**Isolating control transformer, 630 VA**

**Who needs it**
- Builders of control cabinets. They feed contactors, valves and lamps at 24 V AC from a 400 V class supply and need safe isolation between the two.

**What it must do**
- Deliver 630 VA continuously at 50 Hz, at 24 V within 5% from no load to full load.
- Accept 380, 400 or 420 V, chosen by where the fitter connects the wire.
- Offer one spare terminal beside the supply terminals.
- Take copper wires up to 6 mm² at each terminal, and a 6.3 mm push-on receptacle for tappings up to 15 A.
- Take two 6.3 mm push-on earth receptacles.

**Where it goes**
- On plates already drilled 120 × 123 mm for M8 screws, or on EN 60715 top-hat rails, 35 × 7.5 (1 mm thick) and 35 × 15 (1.5 mm thick).
- On either rail it must survive jolts of 2.5 g, and come off with a screwdriver at 40 N or less.
- At most 170 mm wide, 200 mm deep and 200 mm out from the plate, on either rail too.
- At most 13 kg, so that one person can lift it into place.

**Environment and safety**
- Cabinet air up to 40 °C, no fan. At most 55 W of heat; winding rise at most 70 K.
- EN 61558. Between supply and output: 4 kV for one minute and 8 mm of creepage.
- A 12 mm test finger must not touch live metal in the terminals from the front or from above.
- Circuit breakers are in the cabinet, not in this product.

**Business**
- 20,000 a year.
- Factory cost below €65. Metal will be the largest share, so wasted metal matters.

The designer's answer:

**1. What the ratings fix**

The output current is 630 / 24 = 26.25 A. The supply side carries 630 / 380 = 1.7 A, and I allow 1.8 A for losses. With 55 W of heat and no fan, I keep the copper between 2 and 3 A/mm² and the iron near 1.25 T.

**2. An EI core, 150 wide and 75 deep**

A toroid would be lighter, but it has to be wound through its ring, which is slow. With EI sheets, the windows of two E sheets face to face leave two strips of 25 × 150, which are the two I sheets. That suits the cost aim, so I take EI 150 in 0.5 mm M400-50A.

The stack decides the rest:
- 75 mm gives 50 × 75 × 0.96 = 3,600 mm² of iron. At 1 V a turn, the density is 1 / (4.44 × 50 × 0.0036) = 1.25 T.
- 50 mm would need 630 primary turns for the same density. At 56 turns a layer that is 12 layers of 1.07 mm wire, or 12.8 mm, and the window has 11.1 mm for them.
- 100 mm would make the unit 203 mm deep and add 2.8 kg of iron. Both limits break.

**3. Two windings, one over the other**

Side-by-side coils are easier to insulate, but they leak more flux. Contactors are inductive, so that leakage would lower their voltage. I wind the primary on the tube and the secondary over it.

- Primary: 420 turns of 1.0 mm wire, tapped at 380 and 400. Every supply then gives the same flux. 1.8 / 0.785 = 2.3 A/mm².
- Secondary: 25 turns of 4.25 × 2.8 strip, 26.25 / 11.9 = 2.2 A/mm². Two layers bring both ends out at the top. Thirteen widths take 55 mm of the 60.5 mm available.
- Copper loss when hot is about 9 W in the primary (122 m, 3.4 Ω, 1.6 A) and 12 W in the secondary (9.4 m, 0.0174 Ω). That is 3.3% of 630 VA, so 25 V at no load falls to 24.2 V.
- A 1 mm film barrier runs from flange to flange. Margins of 4 mm hold each winding back at both ends, so the surface path is 4 + 1 + 4 = 9 mm.

**4. The coil former carries the terminals**

Brackets on the core would add parts and put earthed steel beside live metal. Instead, the bobbin's walls rise on both sides of the upper yoke and carry a rack of seven pockets each. Five poles plug in at the front (common, three taps, spare) and two at the rear.

A single five-way block would need a second mould for the rear. One pole at 13.2 mm pitch serves all seven places, so one set of tools makes 140,000 a year.

**5. A clamp whose force stays in metal**

A screw that presses on the wire cuts fine strands. Here the M4 screw stands on a fixed copper jaw and lifts a steel cage, which squeezes the wire against the jaw from below.

- At 1.2 N m and a friction of 0.14, the force is 1,200 / (0.111 + 0.287 + 0.145) = 2.2 kN. The three terms are pitch, thread and tip, in mm.
- The cage is 2 mm steel with two tapped roofs, which give 4 mm of thread. It is case-hardened.
- The shut cage reaches 9.4 mm up from the screw's tip. An M4 × 11 with 1.1 mm of run-out has full thread to 9.9 mm. A × 10 with the same run-out stops at 8.9 mm, and the head of a × 12 does not fit under the housing's shoulder.
- The 8 mm head is trapped under a 6.5 mm driver hole, so the screw turns without advancing.
- The bar is CuCr1Zr, folded into a U whose lower leg lies on the housing's floor and takes the screwdriver's push there.
- A separate 0.8 mm flat tab, laser-welded to the bar, takes the push-on receptacle. Its tip lies 12 mm down a well 8.4 mm wide, which admits only the finger's tapered tip.

**6. One sheet for plate and rail**

A flat foot with a separate rail adaptor means two parts and more height. I form one foot from 2.5 mm galvanised sheet, with hooks, stops and guides bent from its deck. The four 11 mm holes lie 60 mm from the middle, and the coil ends at 49.6 mm, so a socket reaches the screws from above.

The rail sits 25.5 mm behind the middle. On the 7.5 mm rail the flange stands 2.9 mm off the plate, and the hooks leave about 0.9 mm of play, so the unit can tilt more than 6° before its rear edge touches (3.8 over 32.9 mm). With a centred rail it could tilt only about 3.7° (3.8 over 58.4 mm), and I estimate that the hooks need 4° to enter.

**7. A catch that does not hang on its spring**

Two fixed hooks hold the rear lip. A 2 mm steel slider holds the front lip with two noses that reach 1.3 to 1.6 mm behind it. Its wings ride on guides of the foot, so these carry the load and the spring only returns the slider.

- At 2.5 g the inertia force is 11.6 × 9.81 × 2.5 = 284 N. It acts 70 mm above the rail, against lips 35 mm apart, so each nose takes about 285 N.
- The spring is a 1.2 mm wire over a 71 mm span, 2.8 N/mm. Bowed by 1.8 mm it gives 5 N; at the end of the 2.5 mm stroke it gives 12 N at 1,265 MPa.

**How each piece is made**

- E and I core: stamped and interlocked in the die.
- Foot: windows punched first so that guides and lugs stand free, then formed. Screw holes and the lugs' notches are pierced last, so that they lie true.
- Slider, earth tab, current bar, flat tab: progressive dies. Bar and flat tab are tinned after welding.
- Cage: folded on a multi-slide, tapped through both roofs, hardened, zinc-plated.
- Screw: cold headed, slotted, thread rolled, hardened to class 8.8.
- Bobbin (PA6-GF30 V0), housing, cover and marker (PA6 V0): injection moulded, with 0.5° of draft. Slides form the pockets and hollows.
- Spring: bent wire. Label: die-cut film.
- Bought: enamelled wire, tapes, silicone leads and varnish.

**Order of assembly**

1. Weld the E core to the foot.
2. Wind primary, barrier, secondary and wrap on the bobbin, with margins and leads.
3. Lower the coil on. Add the I core with its earth tab, and weld the outer flanks.
4. Varnish, with the earth blades capped. Terminals and slider go on clean afterwards.
5. Build each contact set, push it into its housing from the front, and plug the housing into the rack.
6. Solder the leads to the lugs, slide on the covers, and snap in the markers.
7. Insert the greased slider, stake its keeper, and add spring and label.

**Check against the brief**

- 24 V within 5%: met by calculation, 25.0 V at no load and 24.2 V at full load.
- Three supplies, spare terminal, earth receptacles: met, with taps at 380, 400 and 420 turns, a fifth front pole and two 6.3 × 0.8 mm blades.
- Wires to 6 mm²: met; the entry is 5.6 × 4.2 mm. Push-on tapping: met, 20 A at most, so it cannot carry the full output.
- Heat: met by calculation, about 45 W: 21 W in copper, and 8.3 kg × 4 W/kg × (1.25 / 1.5)² = 23 W in iron. Winding rise: estimated at 55 K, to be tested.
- Size: met, 152 × 178 mm, and 179 mm out from the plate on the deep rail. Mass: met, 11.6 kg.
- Plate and both rails: met; the holes lie at 120 × 123 mm, and the slots of 1.7 and 1.9 mm take lips of 1 and 1.5 mm. Rails with 2.3 mm lips do not fit, a low rail of 7.1 mm needs the slider drawn by hand, and on 1 mm lips the unit can lean about 1.5°.
- Creepage: 9 mm along the margins, met. 4 kV, lead exits and EN 61558: to be tested.
- Test finger: to be tested. The openings are about 9 mm wide at the front and at most 8.8 mm above, so only the finger's tapered tip can enter them.
- Jolts: to be tested. I estimate that near 3 g the slider's window corners reach yield and the foot's deck yields locally beside the hooks, so rougher transport needs the four screws. On an upright plate the weight adds 1 g to a downward jolt, which makes 3.5 g, so slider and deck must be stiffened first.
- Release: 12 N from the spring; friction to be tested.
- Cost: not costed. The EI sheets, the single pole design and the one-piece foot serve it.

Other trade-offs:
- The jaw works close to its limit, at an estimated 365 MPa against a yield of 400. A friction of 0.10 would raise that to about 470 MPa, so the jaw must be thickened or the torque lowered before release.
- The cover's snap arms are short, so repeated opening needs a test.
- If a fitter forces the screw against its open stop, its head presses on the housing's shoulder with an estimated 85 MPa. PA6 yields at about 80 MPa dry and 45 MPa moist, so the shoulder needs a wider seat or a stronger plastic, and must then be tested.
- The unit is not short-circuit-proof and relies on the cabinet's breakers.

design.py (build123d, millimetres) builds the pieces and their assembly, and ends with product, the parts list, where each made piece names the folder of its shop programs. Its other words: bodies: what moves as one, the first standing still; joins: how the copies of a body hold; joints: a tree, each at 0 in the pose drawn; holds_by: the pair that keeps a setting, or hand, or load; stops: copies that meet at the end of a range; couples: gears, screws, belts and cables; springs: their two ends; order: each copy with the way it comes from, and how far; show: about six seconds of the product at work; stands: false if it is held, hung or bolted down; mounted: what a wall, door or bench holds; in_place: wound, tied or threaded where it sits; yearly: how many are made in a year; spec: the ratings, loads, sizes and flows of such a product; harnesses: wires and cables with their ends, holds and runs, cut to length. Part 1 of 2:

FILE: design.py
"""Single-phase control transformer, 380/400/420 V to 24 V, 630 VA."""
from math import cos, radians, sin, sqrt, tan

from build123d import *

DRAFT = 0.5
SLOPE = tan(radians(DRAFT))

# Core: EI 150, tongue 50, windows 25 x 75
CORE_W, STACK, LIMB, WINDOW_H = 150, 75, 25, 75
FACE = STACK / 2
E_H = LIMB + WINDOW_H
CORE_HOLE, GROOVE_W, GROOVE_DEPTH, E_GROOVE_Z = 8, 8.5, 1.2, 89
LABEL_W, LABEL_D, LABEL_T, LABEL_R = 142, 71, 0.2, 2

# Foot
FOOT_T, FOOT_R, FOOT_H, LEG_ANGLE = 2.5, 2.5, 12.5, 40
FOOT_W, FOOT_D, DECK_W, DECK_Y, FLANGE_D, FLANGE_CORNER = 152, 152, 138, 38, 22.5, 1.5
FIX_D, FIX_X, FIX_Y = 11, 60, 61.5
OPENING_W, OPENING_Y, TONGUE_W, TONGUE_Y, TONGUE_ROOT = 92, -68.5, 86, -65.5, -35
FULCRUM_W, FULCRUM_Y, BAY_Y, EYELET_X = 15, -62.5, -52.5, 22
EDGE_WINDOW_X, EDGE_WINDOW = 27, (-39, -32)
LUG_R, RELIEF, GUIDE_IN, GUIDE_ANGLE = 2, 3, 16.4, 55
FRONT_GUIDE, FRONT_GUIDE_Z = (TONGUE_Y, -59.5), 4.7  # deep enough for the slider's lip to pass
SPRING_LUG_X, SPRING_LUG, SPRING_LUG_Z, SEAT_W = 36.75, (-51, -46), 1, 2.5
# DIN foot for the EN 60715 top-hat rails 35 x 7.5 and 35 x 15; the rail lies close to the rear legs, so that the unit can tilt 6 degrees on the low one
RAIL_Y, RAIL_FLOOR, RECESS, GROUND_GAP = 25.5, 4.6, 35.3, 0.2
RAIL_FRONT, RAIL_BACK = RAIL_Y - RECESS / 2, RAIL_Y + RECESS / 2
HOOK_X, HOOK, HOOK_OPENING, HOOK_OPENING_Y = 30, (34, 51), 86, 61
HOOK_SLOT, HOOK_TAPER, HOOK_LAND, HOOK_REACH, HOOK_TIP = 1.9, 0.1, 1.6, 3.2, 0.6
STOP_X, STOP, STOP_Z, STOP_LEAD = 52, (-1, 15), 1.5, 1.2
REAR_GUIDE, REAR_GUIDE_Z = (-18, 2), GROUND_GAP + FOOT_T

# Rail slider and its spring
SLIDER_T, SLIDER_R, SLIDER_W, SLIDER_TRAVEL, SLIDER_PLAY = 2, 1, 35, 2.5, 0.1
SLIDER_TOP = FOOT_H - FOOT_T - SLIDER_PLAY
SLIDER_FRONT, SLIDER_WINDOW, WINDOW_ANGLE, FRONT_WING = -65, 19, 60, (-63, -54)
WAIST_W, WAIST_Y, FINGER_W, FINGER_Y, FINGER_Z = 31.5, -40, 12, -45, 3.5
WING_X, HEEL_Y = SLIDER_W / 2 + SLIDER_R + SLIDER_T / 2, REAR_GUIDE[1] + SLIDER_TRAVEL
NOSE_SLOT, NOSE_REACH, NOSE_LAND, NOSE_ANGLE = 1.7, 1.6, 0.2, 30
KEEPER_W, KEEPER_Y, KEEPER_L, KEEPER_ANGLE = 5, RAIL_FRONT + 2, 4.5, 30
WIRE_D, WIRE_R, WIRE_Z, WIRE_BOW, WIRE_X, WIRE_TAIL = 1.2, 2.5, 5.3, 1.8, 41, 8
WIRE_MID = FINGER_Y - SLIDER_R - SLIDER_T - WIRE_D / 2

# Bobbin: EI 150 bobbin, its bore 0.3 to 1 over tongue and stack
BOBBIN_H, FLANGE_T, FLANGE_X, FLANGE_Y, FLANGE_R = 74.5, 3, 49.6, 69, 6
BORE_PLAY, TUBE_X, TUBE_Y, TUBE_R = 0.35, 27.8, 40.2, 2.5
WALL_X, WALL_IN, WALL_OUT, WALL_TOP, WALL_R = 49, 38, 40.5, 106, 4.5
POCKETS, POCKET_WALL, RACK_Y, RACK_BOTTOM, RACK_TOP = 7, 1.6, 47.5, 84, 101.5
TOP_FLANGE_Y, TOP_FLANGE_R, GUSSET_Y, GUSSET_H, SLOT_W = 67, 8, 65, 3, 8

# Coil; each winding is drawn as the room that it fills, which at the crowns also takes the wire's bow, tap loops and splices
COIL_X, COIL_Y, COIL_R, CROWN_R = 49.5, 69, 30, 90
WRAP_T, LAPS, LAP_STEP = 1.2, 9, 0.2
SECONDARY_T, BARRIER_T, MARGIN = 8.4, 1, 4
COIL_H = BOBBIN_H - 2 * FLANGE_T
WINDING_H = COIL_H - 2 * MARGIN
UNDER_SECONDARY = WRAP_T + SECONDARY_T
UNDER_BARRIER = UNDER_SECONDARY + BARRIER_T
TAPS = [0, 380, 400, 420]  # turns, and volts
SECONDARY_TURNS, VOLTS_OUT, RATED_VA, PRIMARY_AMPS = 25, 24, 630, 1.8
PRIMARY_LEAD_Y, SECONDARY_LEAD_Y, PRIMARY_LEAD_L, SECONDARY_LEAD_L = 50.5, 63, 32, 24

# Terminal: y runs outward from the core's face, z from the core's top
PITCH, POLE_W = 13.2, 13.1
FRONT_POLES = [i * PITCH for i in range(-2, 3)]
REAR_POLES = [0, PITCH]  # the secondary; the fifth front pole is a spare
BACK_Y, SEAT_Y, SEAT_Z, SEAM_Y, NOSE_Y = 2.85, 10.1, 1.5, 23, 44.3
POLE_TOP, POLE_BOTTOM, SHOULDER_Z = 28, -18, 26.5
BOSS_W, BOSS_Y, BOSS_TOP, DRIVER_D, WELL_W = 10, 35, 31, 6.5, 8.4
MOUTH_W, MOUTH_TOP, MOUTH_BOTTOM = 8.8, 11, -5.5
COVER_TOP, COVER_BOTTOM, COVER_Y, COVER_LEAN, PRY_W, PRY_DEPTH = 18.6, -27, 48, 3.5, 9.5, 1
MARKER_W, MARKER_L, MARKER_T, MARKER_ANGLE = 12.2, 12, 1.4, 40
CLIP_Y, CLIP_END, CLIP_Z, CLIP_W, BARB, SNAP_PLAY = 37.4, 41.5, 18, 8.1, 0.5, 0.2
LEG_W, LEG_T, LANCE_W, LANCE_Y, LANCE_H, SLIT = 4.4, 1.8, 3.6, 15.2, 0.9, 1
SCREW_Y, SCREW_D, SCREW_L, SCREW_PITCH, RUN_OUT, POINT_D = 29.5, 4, 11, 0.7, 1.1, 3.1
HEAD_D, HEAD_H, HEAD_RIM, HEAD_FLAT, DOME_R, KERF_W, KERF_DEPTH = 8, 2.1, 0.3, 4.9, 6.4, 1.2, 1
CAGE_W, CAGE_L, CAGE_T, CAGE_R, WIRE_ROOM, APRON_DROP = 10.4, 10, 2, 1, 5, 3
ROOF_GAP, ROOF_END, CAGE_PLAY, CEILING_Z = 0.35, 2.9, 0.25, 23
FLOOR_Z, CHAMBER_W, BAY_W, BAY_Y0, RIB_GAP, RIB_Y, HEAD_BORE = 2, 10.8, 10.6, 11.7, 9.2, 21, 8.4
THROAT_W, SKIRT_IN, ARM_T, ARM_Z, ARM_ENDS, WALL_T = 5.6, 9.7, 1, -5, (18, 26), 1.5
BAR_W, BAR_T, BAR_R, JAW_W, NECK_W = 10.4, 2, 1.6, 5.4, 6
LUG_W, LUG_Z, EYE_Z, EYE_D = 8.4, -13.5, -9.5, 3.8
TAB_Y, TAB_ROOT, TAB_BASE_W, CATCH_L = 12.2, 8, 9.6, 2.6
PIN_LOW, PIN_HIGH, PIN_FRONT = -32, 36, 53  # roots of the core pins
TAB_W, TAB_T, TAB_L, TAB_HOLE, TAB_CHAMFER = 6.3, 0.8, 8, 1.7, 0.9  # flat tab DIN 46244, 6.3 x 0.8

# Earth tab
EARTH_W, EARTH_Y, EARTH_LAP, EARTH_RISE, EARTH_ANGLE = 29, -20, 7.5, 3.5, 32
EARTH_L, EARTH_TAB_L, EARTH_PITCH = 14, 10.5, 14

CORE_TOP = FOOT_H + E_H + LIMB
BOBBIN_Z = FOOT_H + LIMB


def strip(points, thickness, radius):
    """The section of a bent strip, from the corners of its middle line."""
    with BuildSketch() as section:
        with BuildLine():
            FilletPolyline(*points, radius=radius + thickness / 2)
        trace(line_width=thickness)
    return section.sketch


def span(x0, x1, y0, y1):
    """A rectangle between two x and two y."""
    with BuildSketch() as area:
        with Locations(((x0 + x1) / 2, (y0 + y1) / 2)):
            Rectangle(abs(x1 - x0), abs(y1 - y0))
    return area.sketch


def band(width, y0, y1):
    return span(-width / 2, width / 2, y0, y1)


def outline(*points):
    with BuildSketch() as area:
        with BuildLine():
            Polyline(*points, close=True)
        make_face()
    return area.sketch


def symmetric(*half):
    """An outline from its right half."""
    return outline(*half, *[(-x, y) for x, y in reversed(half)])


def groove(z):
    """A shallow groove across each flank of the core."""
    x = CORE_W / 2
    with BuildSketch() as grooves:
        add(outline((x, z - GROOVE_W / 2), (x, z + GROOVE_W / 2), (x - GROOVE_DEPTH, z + GROOVE_W / 4), (x - GROOVE_DEPTH, z - GROOVE_W / 4)))
        mirror(about=Plane.YZ)
    return grooves.sketch


def make_e_core():
    with BuildPart() as core:
        with BuildSketch(Plane.XZ):
            add(band(CORE_W, 0, E_H))
            with Locations((-1.5 * LIMB, 0), (1.5 * LIMB, 0)):
                add(band(LIMB, LIMB, E_H), mode=Mode.SUBTRACT)
            with Locations((-2.5 * LIMB, LIMB / 2), (2.5 * LIMB, LIMB / 2)):
                Circle(CORE_HOLE / 2, mode=Mode.SUBTRACT)
            add(groove(E_GROOVE_Z), mode=Mode.SUBTRACT)
        extrude(amount=FACE, both=True)
    return core.part


def make_i_core():
    with BuildPart() as core:
        with BuildSketch(Plane.XZ):
            add(band(CORE_W, 0, LIMB))
            with Locations((-2.5 * LIMB, LIMB / 2), (2.5 * LIMB, LIMB / 2)):
                Circle(CORE_HOLE / 2, mode=Mode.SUBTRACT)
            add(groove(LIMB / 2), mode=Mode.SUBTRACT)
        extrude(amount=FACE, both=True)
    return core.part


def make_rating_label():
    with BuildPart() as label:
        with BuildSketch():
            RectangleRounded(LABEL_W, LABEL_D, LABEL_R)
        extrude(amount=LABEL_T)
    return label.part


EARTH_LEAN = radians(EARTH_ANGLE)
EARTH_TIP = (EARTH_L * sin(EARTH_LEAN) - TAB_T / 2, EARTH_RISE + EARTH_L * cos(EARTH_LEAN))
EARTH_PATH = [(-TAB_T / 2, -EARTH_LAP), (-TAB_T / 2, EARTH_RISE), EARTH_TIP]


def make_earth_tab():
    """Two flat tabs on one plate; the origin is on the core's top left edge."""
    blades = Plane((EARTH_TIP[0], 0, EARTH_TIP[1]), x_dir=(0, 1, 0), z_dir=(cos(EARTH_LEAN), 0, -sin(EARTH_LEAN)))
    with BuildPart() as tab:
        with BuildSketch(Plane.XZ):
            add(strip(EARTH_PATH, TAB_T, TAB_T))
        extrude(amount=EARTH_W / 2, both=True)
        with BuildSketch(blades):
            add(band(EARTH_W, -EARTH_TAB_L, 1))
            with GridLocations(EARTH_PITCH, 0, 2, 1):
                add(flat_tab(EARTH_TAB_L), mode=Mode.SUBTRACT)
        extrude(amount=TAB_T, both=True, mode=Mode.SUBTRACT)
    return tab.part


def flat_tab(length):
    """A 6.3 tab with its detent hole, hanging from its tip at the origin."""
    with BuildSketch() as blade:
        add(symmetric((TAB_W / 2, -length), (TAB_W / 2, -TAB_CHAMFER), (TAB_W / 2 - TAB_CHAMFER, 0)))
        with Locations((0, -TAB_L / 2)):
            Circle(TAB_HOLE / 2, mode=Mode.SUBTRACT)
    return blade.sketch


DECK_MID, SLIDER_MID = FOOT_H - FOOT_T / 2, SLIDER_TOP - SLIDER_T / 2
LEG_RUN = (FOOT_H - FOOT_T) / tan(radians(LEG_ANGLE))
HAT = [(DECK_Y, DECK_MID), (DECK_Y + LEG_RUN, FOOT_T / 2), (FOOT_D / 2, FOOT_T / 2)]
LUG_ROOT, WIRE_SEAT = LUG_R + FOOT_T / 2, WIRE_MID + WIRE_BOW
KEEPER_LEAN = radians(KEEPER_ANGLE)
KEEPER_TIP = (KEEPER_Y + KEEPER_L * cos(KEEPER_LEAN), SLIDER_MID + KEEPER_L * sin(KEEPER_LEAN))


def joggle(top, angle):
    """The middle line of a guide that steps down from the deck and runs in under a wing of the slider."""
    setback, drop = LUG_ROOT * tan(radians(angle / 2)), FOOT_H - top
    x = WING_X + SLIDER_T / 2 + setback
    knee = x + drop / tan(radians(angle))
    return [(knee + setback + 1, DECK_MID), (knee, DECK_MID), (x, DECK_MID - drop), (GUIDE_IN, DECK_MID - drop)]


GUIDES = [(joggle(FRONT_GUIDE_Z, GUIDE_ANGLE), FRONT_GUIDE), (joggle(REAR_GUIDE_Z, 90), REAR_GUIDE)]
SEAT_END, HOOK_Z = WIRE_SEAT - WIRE_D / 2, RAIL_FLOOR - HOOK_SLOT


def box_points(x0, x1, y0, y1):
    return [(x0, y0), (x1, y0), (x1, y1), (x0, y1)]


# Lugs bent down from the deck: x, the side of their root, their two ends, their lower edge and their notch
LUGS = [
    (SPRING_LUG_X, 1, SPRING_LUG, SPRING_LUG_Z, box_points(SEAT_END, SEAT_END + SEAT_W + 1, WIRE_Z - SEAT_W / 2, WIRE_Z + SEAT_W / 2)),
    # The rail's front lip lies on this seat, beside a stop
    (STOP_X, 1, STOP, STOP_Z, [(RAIL_FRONT - STOP_LEAD - 1, STOP_Z - 1), (STOP[1] + 1, STOP_Z - 1), (STOP[1] + 1, RAIL_FLOOR),
                               (RAIL_FRONT, RAIL_FLOOR), (RAIL_FRONT, STOP_Z + STOP_LEAD)]),
    # Its rear lip is led up a chamfer into the hook
    (HOOK_X, -1, HOOK, GROUND_GAP, [(HOOK[0] - 1, -1), (RAIL_BACK - HOOK_REACH, -1), (RAIL_BACK - HOOK_REACH, GROUND_GAP + HOOK_TIP),
                                    (RAIL_BACK - HOOK_LAND, HOOK_Z - HOOK_TAPER), (RAIL_BACK, HOOK_Z), (RAIL_BACK, RAIL_FLOOR), (HOOK[0] - 1, RAIL_FLOOR)])]


def deck_windows():
    """The right half: the slider's bay, a window under the core's edge, those that guides and lugs are cut from, and the keeper's."""
    bay_x, bay_y = GUIDES[0][0][0][0], FRONT_GUIDE[1] + RELIEF
    return [[(0, TONGUE_Y), (bay_x, TONGUE_Y), (bay_x, bay_y), (EYELET_X - 2, bay_y), (EYELET_X - 4, BAY_Y),
             (FULCRUM_W / 2, BAY_Y), (FULCRUM_W / 2, FULCRUM_Y), (0, FULCRUM_Y)],
            box_points(FULCRUM_W / 2, EDGE_WINDOW_X, *EDGE_WINDOW),
            box_points(FULCRUM_W / 2, GUIDES[1][0][0][0], REAR_GUIDE[0] - RELIEF, REAR_GUIDE[1] + RELIEF),
            box_points(EYELET_X, SPRING_LUG_X + LUG_ROOT, SPRING_LUG[0] - RELIEF, SPRING_LUG[1] + RELIEF),
            box_points(STOP_X - FOOT_H, STOP_X + LUG_ROOT + 1, STOP[0] - RELIEF, STOP[1] + RELIEF),
            box_points(0, KEEPER_W / 2 + 1, KEEPER_Y - SLIDER_TRAVEL - 1, KEEPER_TIP[0] + SLIDER_T / 2 * sin(KEEPER_LEAN))]


# Each leg has an opening in which a tongue of the deck stays level: their widths, then root, tongue's end and opening's end
TONGUES = [(OPENING_W, TONGUE_W, TONGUE_ROOT, TONGUE_Y, OPENING_Y),
           (HOOK_OPENING, 2 * (HOOK_X - LUG_ROOT), HOOK[0] - RELIEF, HOOK[1], HOOK_OPENING_Y)]


def formed_foot():
    """The foot as it leaves the forming die, before the screw holes and the lugs' notches are pierced."""
    with BuildPart() as foot:
        with BuildSketch(Plane.YZ):
            add(strip([(-y, z) for y, z in reversed(HAT)] + HAT, FOOT_T, FOOT_R))
        extrude(amount=FOOT_W / 2, both=True)
        with BuildSketch():
            Rectangle(DECK_W, FOOT_D)
            with GridLocations(0, FOOT_D - FLANGE_D, 1, 2):
                RectangleRounded(FOOT_W, FLANGE_D, FLANGE_CORNER)
            for opening, _, root, _, end in TONGUES:
                add(band(opening, root, end), mode=Mode.SUBTRACT)
        extrude(amount=FOOT_H, mode=Mode.INTERSECT)
        with BuildSketch(Plane.XY.offset(FOOT_H)):
            for _, width, root, end, _ in TONGUES:
                add(band(width, root, end))
        extrude(amount=-FOOT_T)
        with BuildSketch(Plane.XY.offset(FOOT_H)):
            for window in deck_windows():
                add(outline(*window))
            mirror(about=Plane.YZ)
        extrude(amount=FOOT_T, dir=(0, 0, -1), mode=Mode.SUBTRACT)
        lugs = [([(x + side * (LUG_ROOT + 1), DECK_MID), (x, DECK_MID), (x, low)], ends) for x, side, ends, low, _ in LUGS]
        for path, (y0, y1) in GUIDES + lugs:
            with BuildSketch(Plane.XZ.offset(-y0)):
                add(strip(path, FOOT_T, LUG_R))
                mirror(about=Plane.YZ)
            extrude(amount=y1 - y0, dir=(0, 1, 0))
    return foot.part


def make_foot():
    with BuildPart() as foot:
        add(formed_foot())
        with GridLocations(2 * FIX_X, 2 * FIX_Y, 2, 2):
            Hole(FIX_D / 2)
        for x, *_, notch in LUGS:
            with BuildSketch(Plane.YZ.offset(x), Plane.YZ.offset(-x)):
                add(outline(*notch))
            extrude(amount=FOOT_T, both=True, mode=Mode.SUBTRACT)
    return foot.part


SLIDER_BEND, NOSE_Z, NOSE_TIP = SLIDER_R + SLIDER_T / 2, RAIL_FLOOR - NOSE_SLOT, RAIL_FRONT + NOSE_REACH
LIP_Z, RAMP_FOOT = FRONT_GUIDE_Z + SLIDER_PLAY, NOSE_TIP - (NOSE_Z - NOSE_LAND - GROUND_GAP) * tan(radians(NOSE_ANGLE))
FINGER_RELIEF_R = (SLIDER_WINDOW - FINGER_W) / 4
FINGER_RELIEFS = [(s * (FINGER_W / 2 + FINGER_RELIEF_R), FINGER_Y) for s in (1, -1)]
# The lower edges of the wings, which ride on the guides; the rear ones end in a heel that stops the stroke, and in a ramped nose
WINGS = [[(FRONT_WING[0], LIP_Z), (FRONT_WING[1], LIP_Z)],
         [(REAR_GUIDE[0], REAR_GUIDE_Z + SLIDER_PLAY), (HEEL_Y, REAR_GUIDE_Z + SLIDER_PLAY), (HEEL_Y, GROUND_GAP), (RAMP_FOOT, GROUND_GAP),
          (NOSE_TIP, NOSE_Z - NOSE_LAND), (NOSE_TIP, NOSE_Z), (RAIL_FRONT, NOSE_Z)]]


def make_rail_slider(staked=True):
    """Its waist passes between the rear guides; once it is in, the keeper is staked up into the deck and stops it against the spring."""
    front, finger = SLIDER_FRONT - SLIDER_BEND, FINGER_Y - SLIDER_BEND
    with BuildPart() as slider:
        with BuildSketch(Plane.XY.offset(SLIDER_TOP)):
            add(band(SLIDER_W, SLIDER_FRONT, WAIST_Y))
            add(band(WAIST_W, WAIST_Y, REAR_GUIDE[0]))
            add(band(SLIDER_W, REAR_GUIDE[0], RAIL_FRONT))
            add(band(SLIDER_WINDOW, SLIDER_FRONT, FINGER_Y), mode=Mode.SUBTRACT)
            with Locations(*FINGER_RELIEFS):
                Circle(FINGER_RELIEF_R, mode=Mode.SUBTRACT)
            if not staked:
                add(band(KEEPER_W, RAIL_FRONT, KEEPER_Y + KEEPER_L))
        extrude(amount=-SLIDER_T)
        folds = [(SLIDER_W, [(SLIDER_FRONT + 0.1, SLIDER_MID), (front, SLIDER_MID), (front, LIP_Z)]),
                 (FINGER_W, [(FINGER_Y + 1, SLIDER_MID), (finger, SLIDER_MID), (finger, FINGER_Z)])]
        for width, path in folds + [(KEEPER_W, [(RAIL_FRONT, SLIDER_MID), (KEEPER_Y, SLIDER_MID), KEEPER_TIP])] * staked:
            with BuildSketch(Plane.YZ):
                add(strip(path, SLIDER_T, SLIDER_R))
            extrude(amount=width / 2, both=True)
        with BuildSketch(Plane.YZ):  # the window runs on into the lip's bend
            with Locations((SLIDER_FRONT, SLIDER_MID - SLIDER_BEND)):
                add(outline((0, 0), (1, 0), (1, FOOT_H), (-FOOT_H * tan(radians(WINDOW_ANGLE)), FOOT_H)))
        extrude(amount=SLIDER_WINDOW / 2, both=True, mode=Mode.SUBTRACT)
        for edge in WINGS:
            with BuildPart():
                with BuildSketch(Plane.XZ):
                    add(strip([(WAIST_W / 2, SLIDER_MID), (WING_X, SLIDER_MID), (WING_X, 0)], SLIDER_T, SLIDER_R))
                    mirror(about=Plane.YZ)
                extrude(amount=FOOT_D, both=True)
                with BuildSketch(Plane.YZ):
                    add(outline(*edge, (edge[-1][0], SLIDER_TOP), (edge[0][0], SLIDER_TOP)))
                extrude(amount=SLIDER_W, both=True, mode=Mode.INTERSECT)
    return slider.part


WIRE_END = WIRE_MID + WIRE_BOW * WIRE_X / (SPRING_LUG_X - FOOT_T / 2)
WIRE_PATH = [(-WIRE_X, WIRE_END - WIRE_TAIL), (-WIRE_X, WIRE_END), (0, WIRE_MID), (WIRE_X, WIRE_END), (WIRE_X, WIRE_END - WIRE_TAIL)]


def make_slider_spring():
    """A straight wire with two tails, bowed by the slider's finger."""
    with BuildPart() as spring:
        with BuildLine() as path:
            FilletPolyline(*WIRE_PATH, radius=WIRE_R)
        with BuildSketch(Plane(path.line @ 0, z_dir=path.line % 0)):
            Circle(WIRE_D / 2)
        sweep()
    return spring.part


def drafted_plan(x, y, radius):
    """A rounded rectangle whose long sides draw off toward both ends."""
    with BuildSketch() as plan:
        add(symmetric((x - y * SLOPE, -y), (x, 0), (x - y * SLOPE, y)))
        fillet(plan.vertices().filter_by(lambda v: abs(v.Y) > 1), radius)
    return plan.sketch


def bobbin_bore():
    with BuildPart() as bore:
        with BuildSketch(Plane.XY.offset(BOBBIN_H / 2)):
            Rectangle(2 * LIMB + BORE_PLAY, STACK + BORE_PLAY)
        extrude(amount=BOBBIN_H / 2, both=True, taper=-DRAFT)
    return bore.part


def bobbin_pockets():
    """The pockets of the +y rack, for the terminals' feet."""
    with BuildPart() as pockets:
        with BuildSketch(Plane.XY.offset(RACK_TOP)):
            with GridLocations(PITCH, 0, POCKETS, 1):
                add(band(PITCH - POCKET_WALL, WALL_OUT - 0.15, RACK_Y - POCKET_WALL + 0.15))
        extrude(amount=RACK_BOTTOM - RACK_TOP, taper=DRAFT)
    return pockets.part


def make_bobbin():
    rack_x, at_wall = (POCKETS * PITCH + POCKET_WALL) / 2, Plane.XZ.offset(-WALL_OUT + 0.5)
    rise = FLANGE_Y * SLOPE
    with BuildPart() as half:
        with BuildSketch(Plane.YZ):
            add(outline((0, 0), (FLANGE_Y, 0), (FLANGE_Y, FLANGE_T - rise), (0, FLANGE_T)))
            add(outline((0, BOBBIN_H - FLANGE_T), (FLANGE_Y, BOBBIN_H - FLANGE_T + rise),
                        (FLANGE_Y, BOBBIN_H - (FLANGE_Y - WALL_OUT) * SLOPE), (WALL_OUT, BOBBIN_H), (0, BOBBIN_H)))
        extrude(amount=FLANGE_X, both=True)
        with BuildSketch():
            add(drafted_plan(FLANGE_X, FLANGE_Y, FLANGE_R))
        extrude(amount=BOBBIN_H, mode=Mode.INTERSECT)
        with BuildSketch(Plane.XY.offset(BOBBIN_H / 2)):
            Rectangle(3 * FLANGE_X, 3 * FLANGE_Y)
            add(drafted_plan(FLANGE_X, TOP_FLANGE_Y, TOP_FLANGE_R), mode=Mode.SUBTRACT)
        extrude(amount=BOBBIN_H, mode=Mode.SUBTRACT)
        with BuildSketch(Plane.XZ.offset(-RACK_Y)):  # slots for the leads
            with Locations(*[(x, BOBBIN_H) for x in FRONT_POLES]):
                Rectangle(SLOT_W, 4 * FLANGE_T)
        extrude(amount=FLANGE_Y - RACK_Y, dir=(0, 1, 0), taper=-DRAFT, mode=Mode.SUBTRACT)
        with BuildPart() as wall:
            with BuildSketch(Plane.XY.offset(BOBBIN_H)):
                add(band(2 * WALL_X, WALL_IN, WALL_OUT))
            extrude(amount=WALL_TOP - BOBBIN_H, taper=DRAFT)
            fillet(wall.edges().filter_by(Axis.Y).group_by(Axis.Z)[-1], WALL_R)
        with BuildPart():  # ribs under the rack run out as gussets between the slots
            with BuildSketch(at_wall):
                with GridLocations(PITCH, 0, POCKETS - 1, 1):
                    add(band(POCKET_WALL, BOBBIN_H - 1, RACK_BOTTOM + 1))
            extrude(amount=GUSSET_Y - WALL_OUT, dir=(0, 1, 0), taper=DRAFT)
            with BuildSketch(Plane.YZ):
                add(outline((RACK_Y, RACK_TOP), (RACK_Y, BOBBIN_H + GUSSET_H), (GUSSET_Y, BOBBIN_H - 0.5), (GUSSET_Y, RACK_TOP)))
            extrude(amount=FLANGE_X, both=True, mode=Mode.SUBTRACT)
        with BuildSketch(at_wall):
            add(band(2 * rack_x, RACK_BOTTOM, RACK_TOP))
        extrude(amount=RACK_Y - WALL_OUT + 0.5, dir=(0, 1, 0), taper=DRAFT)
        with BuildSketch(at_wall):  # an angle rib under each end of the rack
            add(span(rack_x - POCKET_WALL, rack_x - 0.1, BOBBIN_H - 1, RACK_BOTTOM + 0.5))
            add(span(rack_x - 8, rack_x - 0.1, BOBBIN_H - 1, BOBBIN_H + 2))
            mirror(about=Plane.YZ)
        extrude(amount=2.5, dir=(0, 1, 0))
        add(bobbin_pockets(), mode=Mode.SUBTRACT)
    with BuildPart() as bobbin:
        add(half.part)
        mirror(about=Plane.XZ)
        with BuildSketch():
            add(drafted_plan(TUBE_X, TUBE_Y, TUBE_R))
        extrude(amount=BOBBIN_H)
        add(bobbin_bore(), mode=Mode.SUBTRACT)
    return bobbin.part


def coil_plan(depth):
    """The coil's outline at a depth under its surface: straight in the windows, crowned outside them."""
    corner_x, crown_y = COIL_X - COIL_R, COIL_Y - CROWN_R
    corner_y = crown_y + sqrt((CROWN_R - COIL_R) ** 2 - corner_x ** 2)
    k = (CROWN_R - depth) / (CROWN_R - COIL_R)
    side, blend = COIL_X - depth, (k * corner_x, crown_y + k * (corner_y - crown_y))
    with BuildSketch() as plan:
        with BuildLine():
            Line((side, -corner_y), (side, corner_y))
            RadiusArc(blend, (side, corner_y), COIL_R - depth)
            RadiusArc((blend[0], -blend[1]), (side, -corner_y), depth - COIL_R)
            mirror(about=Plane.YZ)
            RadiusArc((-blend[0], blend[1]), blend, CROWN_R - depth)
            RadiusArc((-blend[0], -blend[1]), (blend[0], -blend[1]), depth - CROWN_R)
        make_face()
    return plan.sketch


def layer(outside, inside, height, leads=(), lead_d=0):
    with BuildPart() as ring:
        with BuildSketch():
            add(outside)
            add(inside, mode=Mode.SUBTRACT)
            for at in leads:
                with Locations(at):
                    Circle(lead_d / 2, mode=Mode.SUBTRACT)
        extrude(amount=height)
    return ring.part


def primary_room():
    return coil_plan(UNDER_BARRIER), drafted_plan(TUBE_X, TUBE_Y, TUBE_R)


def secondary_room():
    return coil_plan(WRAP_T), coil_plan(UNDER_SECONDARY)


PRIMARY_LEADS = [(x, -PRIMARY_LEAD_Y) for x in FRONT_POLES[:len(TAPS)]]
SECONDARY_LEADS = [(x, SECONDARY_LEAD_Y) for x in REAR_POLES]


def make_primary_winding():
    return layer(*primary_room(), WINDING_H)


def make_primary_margin():
    return layer(*primary_room(), MARGIN)


def make_primary_lead_margin():
    return layer(*primary_room(), MARGIN, PRIMARY_LEADS, 4)


def make_barrier():
    return layer(coil_plan(UNDER_SECONDARY), coil_plan(UNDER_BARRIER), COIL_H)


def make_secondary_winding():
    return layer(*secondary_room(), WINDING_H)


def make_secondary_margin():
    return layer(*secondary_room(), MARGIN)


def make_secondary_lead_margin():
    return layer(*secondary_room(), MARGIN, SECONDARY_LEADS, 5.5)


def make_outer_wrap():
    """The turns of tape overlap in raised bands."""
    lap = COIL_H / LAPS
    with BuildPart() as wrap:
        add(layer(coil_plan(LAP_STEP), coil_plan(WRAP_T), COIL_H))
        with Locations(*[(0, 0, i * lap) for i in range(1, LAPS, 2)]):
            add(layer(coil_plan(0), coil_plan(WRAP_T), lap))
    return wrap.part


def across(width, *points):
    """A side profile, drafted both ways from the pole's middle."""
    with BuildPart() as body:
        with BuildSketch(Plane.YZ):
            add(outline(*points))
        extrude(amount=width / 2, both=True, taper=DRAFT)
    return body.part


def core_pin(area, tip, root, plane=Plane.XY):
    """A cored hollow that widens from its tip toward its mouth."""
    with BuildPart() as pin:
        with BuildSketch(plane.offset(tip)):
            add(area)
        extrude(amount=abs(root - tip), dir=plane.z_dir * (root - tip), taper=-DRAFT)
    return pin.part


def front_pin(area, tip):
    return core_pin(area, -tip, -PIN_FRONT, Plane.XZ)


def on_slope(y):
    return SHOULDER_Z - (y - BOSS_Y) * tan(radians(MARKER_ANGLE))


CAGE_Z, CAGE_TRAVEL = FLOOR_Z + BAR_T, WIRE_ROOM - 0.15
CAGE_BACK, CAGE_FRONT = SCREW_Y - CAGE_L / 2 - CAGE_PLAY, SCREW_Y + CAGE_L / 2 + CAGE_PLAY
APRON_Y = SCREW_Y + CAGE_L / 2 + CAGE_R + CAGE_T / 2
THROAT_Y, LUG_Y = APRON_Y + CAGE_T / 2 + CAGE_PLAY, APRON_Y - (CAGE_T + BAR_T) / 2 - CAGE_PLAY
BAR_TOP, BAR_BACK, FLOOR_END = CAGE_Z + CAGE_T + WIRE_ROOM + BAR_T, CAGE_BACK - BAR_R - BAR_T, LUG_Y - BAR_T / 2 - BAR_R
HEAD_Z, TAB_TOP = BAR_TOP + SCREW_L, TAB_ROOT + TAB_L
FOOT_FRONT, FOOT_CATCH = RACK_Y - POCKET_WALL - FACE - 0.05, RACK_BOTTOM - E_H - SNAP_PLAY


def housing_front_cores():
    """Rooms for the flat tab's base, the bar, the tab's blade, the cage and the screw's head, which go in as one."""
    head = [(HEAD_BORE / 2, CEILING_Z - 1), (HEAD_BORE / 2, HEAD_Z + HEAD_RIM + 0.1), (2.6, HEAD_Z + HEAD_H + 0.2)]
    with BuildPart() as cores:
        for width, top, tip in ((TAB_BASE_W + 0.3, TAB_ROOT + 0.15, BAY_Y0), (BAR_W + 0.2, BAR_TOP + 0.1, BAR_BACK - TAB_T - 0.1),
                                (TAB_W + 0.5, TAB_TOP + 0.3, RIB_Y), (CHAMBER_W, CEILING_Z, CAGE_BACK)):
            add(front_pin(band(width, FLOOR_Z + (CAGE_BACK - tip) * SLOPE, top), tip))
        add(front_pin(symmetric(*head), SCREW_Y))
        with BuildSketch(Plane.XZ.offset(-SCREW_Y)):
            add(outline((0, head[0][1]), *head, (0, head[-1][1])))
        revolve(axis=Axis((0, SCREW_Y, 0), (0, 0, -1)), revolution_arc=180)
    return cores.part


def housing_lower_cores():
    """The lead's bay, the ribs that hold the cover, and the slits round the floor's lance and the foot's leg."""
    lance = band(LANCE_W + 2 * SLIT, BAY_Y0, CAGE_BACK) - band(LANCE_W, LANCE_Y, SCREW_Y)
    leg = band(LEG_W + 2 * SLIT, BACK_Y + 1.7, FOOT_FRONT + 0.1) - band(LEG_W, FOOT_FRONT - LEG_T, SEAT_Y)
    with BuildPart() as cores:
        add(core_pin(band(BAY_W, BAY_Y0, RIB_Y), 0, PIN_LOW))
        add(core_pin(band(RIB_GAP, RIB_Y - 1, SCREW_Y), 0, PIN_LOW))
        add(core_pin(band(RIB_GAP, FLOOR_END, NOSE_Y + 1), FLOOR_Z, PIN_LOW))
        add(core_pin(lance, FLOOR_Z + LANCE_H + 0.1, -1))
        add(core_pin(leg, 0, PIN_LOW))
    return cores.part


def housing_upper_cores():
    """The flat tab's well, in which its tip lies out of a finger's reach, and the screwdriver's hole."""
    with BuildPart() as cores:
        add(core_pin(band(WELL_W, BACK_Y + 2.4, SEAM_Y - 0.8), TAB_ROOT, PIN_HIGH))
        add(core_pin(band(WELL_W - 0.4, BACK_Y + 2.6, SEAT_Y), SEAT_Z + 2, PIN_HIGH))
        with BuildSketch(Plane.XY.offset(CEILING_Z + 2)):
            with Locations((0, SCREW_Y)):
                Circle(DRIVER_D / 2)
        extrude(amount=PIN_HIGH - CEILING_Z - 2, taper=-DRAFT)
    return cores.part


def make_terminal_housing():
    """Floor, flanks and the shoulder over the screw's head are one ring, which takes the screwdriver's push and ends the opening."""
    leg, catch = FOOT_FRONT, FOOT_CATCH
    with BuildPart() as housing:
        add(across(POLE_W, (BACK_Y, SEAT_Z), (SEAT_Y, SEAT_Z), (SEAT_Y, POLE_BOTTOM), (SEAM_Y, POLE_BOTTOM), (SEAM_Y, 0), (NOSE_Y, 0),
                   (NOSE_Y, on_slope(NOSE_Y)), (BOSS_Y, SHOULDER_Z), (SEAM_Y + 1, SHOULDER_Z), (SEAM_Y + 1, POLE_TOP), (BACK_Y, POLE_TOP)))
        add(across(BOSS_W, (SEAM_Y, SHOULDER_Z - 1), (BOSS_Y, SHOULDER_Z - 1), (BOSS_Y, BOSS_TOP - 0.6), (BOSS_Y - 0.6, BOSS_TOP), (SEAM_Y, BOSS_TOP)))
        # A rigid foot fills the rack's pocket, and the barbed leg in its middle snaps in under the front wall
        add(across(PITCH - POCKET_WALL - 0.5, (BACK_Y + 0.05, SEAT_Z + 1), (BACK_Y + 0.2, catch), (BACK_Y + 0.8, catch - 1.5),
                   (leg - 0.6, catch - 1.5), (leg, catch), (leg, SEAT_Z + 1)))
        add(across(LEG_W - 0.6, (leg - LEG_T + 0.3, catch), (leg - LEG_T + 0.3, catch - 3.5), (leg - 0.6, catch - 3.5), (leg + 0.7, catch - 0.6), (leg + 0.7, catch)))
        add(housing_front_cores(), mode=Mode.SUBTRACT)
        add(lance_barb())
        add(housing_lower_cores(), mode=Mode.SUBTRACT)
        add(housing_upper_cores(), mode=Mode.SUBTRACT)
    return housing.part


def lance_barb():
    """It rises into the flat tab's base, and takes the pull on the wire."""
    top = FLOOR_Z + LANCE_H
    return across(LANCE_W - 0.2, (LANCE_Y, FLOOR_Z - 0.5), (LANCE_Y + CATCH_L, FLOOR_Z - 0.5), (LANCE_Y + CATCH_L - 0.4, FLOOR_Z + 0.1), (LANCE_Y + 0.6, top), (LANCE_Y, top))


def cover_mouth():
    """The funnel, which ends inside the cage's opening, and the recess for prising off the marker."""
    with BuildPart() as mouth:
        for y, *window in ((COVER_Y + COVER_LEAN, MOUTH_W + 0.3, MOUTH_BOTTOM - 1.2, MOUTH_TOP + 0.1),
                           (THROAT_Y - 0.1, THROAT_W, CAGE_Z + CAGE_T + 0.6, BAR_TOP - BAR_T - 0.2)):
            with BuildSketch(Plane.XZ.offset(-y)):
                add(band(*window))
        loft()
        add(front_pin(band(PRY_W, COVER_TOP - PRY_DEPTH, COVER_TOP + 1), NOSE_Y + 0.7))
    return mouth.part


def cover_hollow():
    """Room for the lead and the solder lug, a slot for jaw and apron, and a pocket under the funnel; the wall before the lug keeps fingers off."""
    wall = THROAT_Y + WALL_T
    with BuildPart() as hollow:
        add(core_pin(band(SKIRT_IN, wall, COVER_Y + COVER_LEAN), -1.5, PIN_LOW))
        add(core_pin(band(NECK_W + 0.4, wall, COVER_Y), FLOOR_Z + 1, -2))
        with BuildSketch(Plane.YZ):
            add(outline((THROAT_Y, CAGE_Z + 0.4), (COVER_Y + 0.2, MOUTH_BOTTOM - 0.2), (COVER_Y + COVER_LEAN - 1.6, PIN_LOW), (THROAT_Y, PIN_LOW)))
        extrude(amount=POLE_W, both=True, mode=Mode.INTERSECT)
        add(core_pin(band(SKIRT_IN, ARM_ENDS[0] - 1, ARM_ENDS[1] + 1), ARM_Z, PIN_LOW))
        add(core_pin(band(SKIRT_IN, ARM_ENDS[1], THROAT_Y), 0, PIN_LOW))
        add(core_pin(band(RIB_GAP - 0.2 - 2 * ARM_T, ARM_ENDS[0] - 0.5, ARM_ENDS[1] + 1), 0, ARM_Z - 1))
        add(core_pin(band(NECK_W + 0.4, CAGE_FRONT - 1, THROAT_Y - 0.1), BAR_TOP + 0.2, -1))
    return hollow.part


def make_terminal_cover():
    """It slides on from the front once the lead is soldered, and carries none of the clamp's forces."""
    back, toe, face, arm = SEAM_Y + 0.1, COVER_Y + COVER_LEAN, NOSE_Y + 0.05, RIB_GAP / 2 - 0.1
    with BuildPart() as cover:
        add(across(POLE_W, (back, -0.05), (back, POLE_BOTTOM), (COVER_Y - 2, COVER_BOTTOM), (toe - 1, COVER_BOTTOM), (toe, COVER_BOTTOM + 1),
                   (COVER_Y, COVER_TOP - 2), (COVER_Y - 0.5, COVER_TOP - 0.7), (COVER_Y - 1.7, COVER_TOP), (face, COVER_TOP), (face, -0.05)))
        chamfer(cover.edges().filter_by(lambda e: e.length > POLE_W and e.center().Y > COVER_Y), 0.5)
        # A plug rides on the housing's ribs, guides the cage and holds the marker
        add(across(2 * arm, (THROAT_Y, -1), (face + 1, -1), (face + 1, FLOOR_Z + 1), (THROAT_Y, FLOOR_Z + 1)))
        add(across(CHAMBER_W - 0.1, (CAGE_FRONT, FLOOR_Z), (face + 0.5, FLOOR_Z), (face + 0.5, BAR_TOP - 0.4), (THROAT_Y + WALL_T, BAR_TOP - 0.4),
                   (THROAT_Y + WALL_T, CLIP_Z - 3), (CLIP_Y - 1, CLIP_Z - 3), (CLIP_Y - 1, CLIP_Z), (CLIP_Y, CLIP_Z), (CLIP_Y, CEILING_Z - 0.1), (CAGE_FRONT, CEILING_Z - 0.1)))
        add(across(CHAMBER_W - 0.1, (CLIP_END, CLIP_Z - 1), (face + 0.1, CLIP_Z - 1), (face + 0.1, COVER_TOP - 0.1), (CLIP_END, on_slope(CLIP_END) - 0.05)))
        # Two barbed arms snap in behind the ribs of the housing's bay
        add(across(2 * arm, (ARM_ENDS[0], ARM_Z), (back + 1, ARM_Z), (back + 1, -0.3), (ARM_ENDS[0], -0.3)))
        with BuildSketch(Plane.XY.offset(ARM_Z + 0.2)):
            add(symmetric((arm - 0.1, ARM_ENDS[0] + 0.3), (arm + BARB + 0.1, RIB_Y - 0.7), (arm + BARB + 0.1, RIB_Y - SNAP_PLAY)))
        extrude(amount=-ARM_Z - 0.7)
        add(cover_mouth(), mode=Mode.SUBTRACT)
        add(cover_hollow(), mode=Mode.SUBTRACT)
    return cover.part


def make_marker():
    """One on each pole."""
    a = radians(MARKER_ANGLE)
    top, low = Vector(BOSS_Y + 0.1, on_slope(BOSS_Y + 0.1)), Vector(cos(a), -sin(a)) * MARKER_L
    face, y, rib = Vector(sin(a), cos(a)) * MARKER_T, CLIP_Y + 0.05, CLIP_END - 0.05
    with BuildPart() as marker:
        add(across(MARKER_W, top, top + low, top + low + face, top + face))
        # A barbed leg and a rib that keeps it engaged
        add(across(CLIP_W, (y, on_slope(y) + 0.5), (y, CLIP_Z - SNAP_PLAY), (y - BARB, CLIP_Z - SNAP_PLAY), (y - BARB, CLIP_Z - 0.7),
                   (y + 0.3, CLIP_Z - 2), (y + 1, CLIP_Z - 2), (y + 1, on_slope(y + 1) + 0.5)))
        add(across(CLIP_W, (rib - 1, on_slope(rib - 1) + 0.5), (rib - 1, CLIP_Z + 1), (rib, CLIP_Z + 1), (rib, on_slope(rib) + 0.5)))
    return marker.part


CAGE_ROOF = 1.5 * CAGE_T + WIRE_ROOM + BAR_T + 0.2
CAGE_SIDE, APRON_W = (CAGE_W - CAGE_T) / 2, CAGE_W - 2 * (CAGE_T + CAGE_R)
UPPER_ROOF = CAGE_ROOF + CAGE_T + ROOF_GAP
CAGE_PATH = [(ROOF_END, CAGE_ROOF), (-CAGE_SIDE, CAGE_ROOF), (-CAGE_SIDE, CAGE_T / 2), (CAGE_SIDE, CAGE_T / 2),
             (CAGE_SIDE, UPPER_ROOF), (-CAGE_W / 2 + 0.2, UPPER_ROOF)]
APRON_PATH = [(0, CAGE_T / 2), (APRON_Y - SCREW_Y, CAGE_T / 2), (APRON_Y - SCREW_Y, -APRON_DROP)]


def make_clamp_cage():
    """A folded, case-hardened loop with two roofs tapped M4 together; its apron shuts the way under it as it rises."""
    with BuildPart() as cage:
        with BuildSketch(Plane.XZ):
            add(strip(CAGE_PATH, CAGE_T, CAGE_R))
        extrude(amount=CAGE_L / 2, both=True)
        with BuildSketch(Plane.YZ):
            add(strip(APRON_PATH, CAGE_T, CAGE_R))
        extrude(amount=APRON_W / 2, both=True)
        with Locations((0, 0, CAGE_ROOF)):
            Cylinder(SCREW_D / 2, 4 * CAGE_T, mode=Mode.SUBTRACT)
    return cage.part


BAR_PATH = [(THROAT_Y - CAGE_PLAY, BAR_TOP - BAR_T / 2), (BAR_BACK + BAR_T / 2, BAR_TOP - BAR_T / 2),
            (BAR_BACK + BAR_T / 2, FLOOR_Z + BAR_T / 2), (LUG_Y, FLOOR_Z + BAR_T / 2), (LUG_Y, LUG_Z)]
TAB_BASE_Z = FLOOR_Z + 0.15 + TAB_T / 2
TAB_PATH = [(BAR_BACK - TAB_T / 2, BAR_TOP - BAR_T - BAR_R), (BAR_BACK - TAB_T / 2, TAB_BASE_Z), (TAB_Y, TAB_BASE_Z), (TAB_Y, TAB_ROOT)]
CATCH_W, CATCH_Y = LANCE_W + 0.6, LANCE_Y - SNAP_PLAY + CATCH_L / 2


def make_current_bar():
    """The jaw turns down behind the cage, runs forward under it on the housing's floor, and ends in the solder lug."""
    with BuildPart() as bar:
        with BuildSketch(Plane.YZ):
            add(strip(BAR_PATH, BAR_T, BAR_R))
        extrude(amount=BAR_W / 2, both=True)
        for y, low, high, width in ((CAGE_BACK, CAGE_Z + 1, BAR_TOP, JAW_W), (FLOOR_END, LUG_Z, CAGE_Z, LUG_W), (FLOOR_END, 2 * EYE_Z - LUG_Z, CAGE_Z, NECK_W)):
            with BuildSketch(Plane.XZ.offset(-y)):
                add(band(2 * BAR_W, low, high))
                add(band(width, low, high), mode=Mode.SUBTRACT)
            extrude(amount=NOSE_Y - y, dir=(0, 1, 0), mode=Mode.SUBTRACT)
        with Locations(Plane.XZ.offset(-LUG_Y)):
            with Locations((0, EYE_Z)):
                Cylinder(EYE_D / 2, 2 * BAR_T, mode=Mode.SUBTRACT)
    return bar.part


def make_flat_tab():
    """A tapping for 20 A at most, on the bar's back; its shoulders lie under the well's rim and take the receptacle's pull."""
    with BuildPart() as tab:
        with BuildSketch(Plane.YZ):
            add(strip(TAB_PATH, TAB_T, TAB_T))
        extrude(amount=TAB_BASE_W / 2, both=True)
        with BuildSketch(Plane.XZ.offset(-TAB_Y)):
            with Locations((0, TAB_TOP)):
                add(flat_tab(TAB_L))
        extrude(amount=TAB_T / 2, both=True)
        with Locations((0, CATCH_Y, TAB_BASE_Z)):
            Box(CATCH_W, CATCH_L, 2 * TAB_T, mode=Mode.SUBTRACT)
    return tab.part


def make_terminal_screw():
    """M4, class 8.8, slotted, tightened to 1.2 N m; its head is low, so that the full thread reaches past the shut cage."""
    point, rim, crown = (POINT_D / 2, -SCREW_L), (HEAD_D / 2, HEAD_RIM), (HEAD_FLAT / 2, HEAD_H)
    with BuildPart() as screw:
        with BuildSketch(Plane.XZ):
            with BuildLine():
                Polyline(crown, (0, HEAD_H), (0, -SCREW_L), point, (SCREW_D / 2, 0.5 - SCREW_L), (SCREW_D / 2, 0), (HEAD_D / 2, 0), rim)
                RadiusArc(crown, rim, DOME_R)
            make_face()
        revolve(axis=Axis.Z)
        with BuildSketch(Plane.XY.offset(HEAD_H)):
            Rectangle(HEAD_D, KERF_W)
        extrude(amount=-KERF_DEPTH, mode=Mode.SUBTRACT)
    return screw.part

POLES = [Location((x, -FACE, CORE_TOP), (0, 0, 180)) for x in FRONT_POLES] + [Location((x, FACE, CORE_TOP)) for x in REAR_POLES]
COIL_Z = BOBBIN_Z + FLANGE_T
WINDING_TOP = COIL_Z + MARGIN + WINDING_H

if __name__ == "__main__":
    housing, cover, marker = make_terminal_housing(), make_terminal_cover(), make_marker()
    cage, bar, tab, screw = make_clamp_cage(), make_current_bar(), make_flat_tab(), make_terminal_screw()
    assembly = Compound(children=[
        Location((0, 0, 0)) * make_foot(),  # Foot-1
        Location((0, 0, 0)) * make_rail_slider(),  # Rail slider-1
        Location((0, 0, WIRE_Z)) * make_slider_spring(),  # Slider spring-1
        Location((0, 0, FOOT_H)) * make_e_core(),  # E core-1
        Location((0, 0, FOOT_H + E_H)) * make_i_core(),  # I core-1
        Location((-CORE_W / 2, EARTH_Y, CORE_TOP)) * make_earth_tab(),  # Earth tab-1
        Location((0, 0, CORE_TOP)) * make_rating_label(),  # Rating label-1
        Location((0, 0, BOBBIN_Z)) * make_bobbin(),  # Bobbin-1
        Location((0, 0, COIL_Z)) * make_primary_margin(),  # Primary margin-1
        Location((0, 0, COIL_Z + MARGIN)) * make_primary_winding(),  # Primary winding-1
        Location((0, 0, WINDING_TOP)) * make_primary_lead_margin(),  # Primary lead margin-1
        Location((0, 0, COIL_Z)) * make_barrier(),  # Barrier-1
        Location((0, 0, COIL_Z)) * make_secondary_margin(),  # Secondary margin-1
        Location((0, 0, COIL_Z + MARGIN)) * make_secondary_winding(),  # Secondary winding-1
        Location((0, 0, WINDING_TOP)) * make_secondary_lead_margin(),  # Secondary lead margin-1
        Location((0, 0, COIL_Z)) * make_outer_wrap(),  # Outer wrap-1
        *[pole * housing for pole in POLES],  # Terminal housing
        *[pole * cover for pole in POLES],  # Terminal cover
        *[pole * marker for pole in POLES],  # Marker
        *[pole * bar for pole in POLES],  # Current bar
        *[pole * tab for pole in POLES],  # Flat tab
        *[pole * Location((0, SCREW_Y, CAGE_Z)) * cage for pole in POLES],  # Clamp cage
        *[pole * Location((0, SCREW_Y, HEAD_Z)) * screw for pole in POLES],  # Terminal screw
    ])


def at(n, y, z):
    """A point in the middle of pole n."""
    return list((POLES[n - 1] * Location((0, y, z))).position)


def made(name, material, finish, **more):
    return {name: {"folder": name.lower().replace(" ", "_"), "material": material, "finish": finish, **more}}


def lead(n, net, winding, start, length, mm2, amps):
    """A silicone lead, which bears the varnish cure and class B; it is spliced to its winding under the tape, and soldered to the open lug of pole n."""
    return {"name": f"Lead {net}", "after": f"@terminal {n}",
            "ends": {"coil": {"on": winding, "by": "lead", "at": [*start, WINDING_TOP], "out": UP},
                     "eye": {"on": f"Current bar-{n}", "by": "solder", "at": at(n, LUG_Y - BAR_T / 2, EYE_Z), "out": [0, -OUTWARD[n][1], -1]}},
            "runs": [["coil", length, "eye"]], "wires": [[net, "coil.1", "eye.1", f"{mm2} mm2 white silicone 600 V", amps]]}


UP, DOWN = [0, 0, 1], [0, 0, -1]
NUMBERS = range(1, len(POLES) + 1)
OUTWARD = {n: [0, -1 if n <= len(FRONT_POLES) else 1, 0] for n in NUMBERS}
TURNS_TO_SHUT = 360 * CAGE_TRAVEL / SCREW_PITCH
COIL = ["Primary margin-1", "Primary lead margin-1", "Primary winding-1", "Barrier-1",
        "Secondary margin-1", "Secondary lead margin-1", "Secondary winding-1", "Outer wrap-1"]
TAPE, BEIGE = "#efebcf plastic", "#e2d9b8 plastic"

product = {
    "name": "Single-phase control transformer, 630 VA",
    "yearly": 20000,
    "pieces": {
        **made("E core", "electrical steel M400-50A", "#9a9a96 steel"),
        **made("I core", "electrical steel M400-50A", "#9a9a96 steel"),
        **made("Foot", "galvanised steel DX51D", "zinc steel"),
        **made("Rail slider", "steel DC01", "zinc steel", set=True),
        **made("Slider spring", "spring steel", "blackened steel", flexible=True),
        **made("Earth tab", "steel DC01", "nickel"),
        **made("Rating label", "polyester film", "white plastic"),
        **made("Bobbin", "PA6-GF30 V0", "#9c3f2a plastic"),
        **made("Primary winding", "copper winding", "copper"),
        **made("Secondary winding", "copper winding", "copper"),
        **made("Primary margin", "insulation winding", TAPE),
        **made("Primary lead margin", "insulation winding", TAPE),
        **made("Secondary margin", "insulation winding", TAPE),
        **made("Secondary lead margin", "insulation winding", TAPE),
        **made("Barrier", "insulation winding", TAPE),
        **made("Outer wrap", "insulation winding", TAPE),
        **made("Terminal housing", "PA6 V0", BEIGE),
        **made("Terminal cover", "PA6 V0", BEIGE),
        **made("Marker", "PA6 V0", "white plastic"),
        **made("Current bar", "copper CuCr1Zr", "tin"),
        **made("Flat tab", "copper CuCr1Zr", "tin"),
        **made("Clamp cage", "steel DC01", "zinc steel", threads=[
            {"male": False, "d": SCREW_D, "pitch": SCREW_PITCH, "from": [0, 0, CAGE_ROOF - CAGE_T / 2], "to": [0, 0, UPPER_ROOF + CAGE_T / 2]}]),
        **made("Terminal screw", "bolt steel 23MnB4", "zinc steel", threads=[
            {"male": True, "d": SCREW_D, "pitch": SCREW_PITCH, "from": [0, 0, -SCREW_L], "to": [0, 0, -RUN_OUT]}]),
    },
    "bodies": {"frame": ["Foot-1"], "slider": ["Rail slider-1"],
               **{f"screw {n}": [f"Terminal screw-{n}"] for n in NUMBERS}, **{f"cage {n}": [f"Clamp cage-{n}"] for n in NUMBERS}},
    "joins": [
        # TIG, on the core's outer flanks and under it, never in the windows; the beads are not drawn
        ["E core-1", "Foot-1", "weld"], ["I core-1", "E core-1", "weld"],
        ["Earth tab-1", "I core-1", "weld"],  # resistance-welded through its nickel
        ["Rating label-1", "I core-1", "glue"],
        ["Bobbin-1", "E core-1", "glue"],
        *[[name, "Bobbin-1", "glue"] for name in COIL[:3]],
        ["Barrier-1", "Primary winding-1", "glue"], *[[name, "Barrier-1", "glue"] for name in COIL[4:7]],
        ["Outer wrap-1", "Secondary winding-1", "glue"],
        *[[f"Terminal housing-{n}", "Bobbin-1", "snap"] for n in NUMBERS],
        *[[f"Flat tab-{n}", f"Current bar-{n}", "weld"] for n in NUMBERS],  # laser, through the lap
        *[[f"{a}-{n}", f"{b}-{n}", "snap"] for n in NUMBERS
          for a, b in (("Flat tab", "Terminal housing"), ("Terminal cover", "Terminal housing"), ("Marker", "Terminal cover"))],
    ],
    "joints": [
        {"name": "release", "type": "slide", "on": "frame", "moves": "slider", "at": [0, FINGER_Y, SLIDER_TOP], "axis": [0, -1, 0], "range": [0, SLIDER_TRAVEL]},
        *[{"name": f"tighten {n}", "type": "hinge", "on": "frame", "moves": f"screw {n}", "at": at(n, SCREW_Y, BAR_TOP), "axis": DOWN,
           "range": [0, TURNS_TO_SHUT], "holds_by": [f"Terminal screw-{n}", f"Clamp cage-{n}"]} for n in NUMBERS],  # thread friction
        *[{"name": f"clamp {n}", "type": "slide", "on": "frame", "moves": f"cage {n}", "at": at(n, SCREW_Y, CAGE_Z), "axis": UP,
           "range": [0, CAGE_TRAVEL]} for n in NUMBERS],
    ],
    "couples": [{"follows": f"clamp {n}", "drive": f"tighten {n}", "ratio": SCREW_PITCH / 360,
                 "between": [f"Clamp cage-{n}", f"Terminal screw-{n}"]} for n in NUMBERS],
    "stops": [
        *[{"joint": "release", "at": end, "between": ["Rail slider-1", "Foot-1"]} for end in (0, SLIDER_TRAVEL)],
        *[{"joint": f"clamp {n}", "at": end, "between": [f"Clamp cage-{n}", f"Current bar-{n}"]} for n in NUMBERS for end in (0, CAGE_TRAVEL)],
    ],
    # The wire lies in a seat at each end, of which one is named
    "springs": [{"copy": "Slider spring-1", "from": ["frame", [SPRING_LUG_X, WIRE_SEAT, WIRE_Z]], "to": ["slider", [0, WIRE_MID, WIRE_Z]]}],
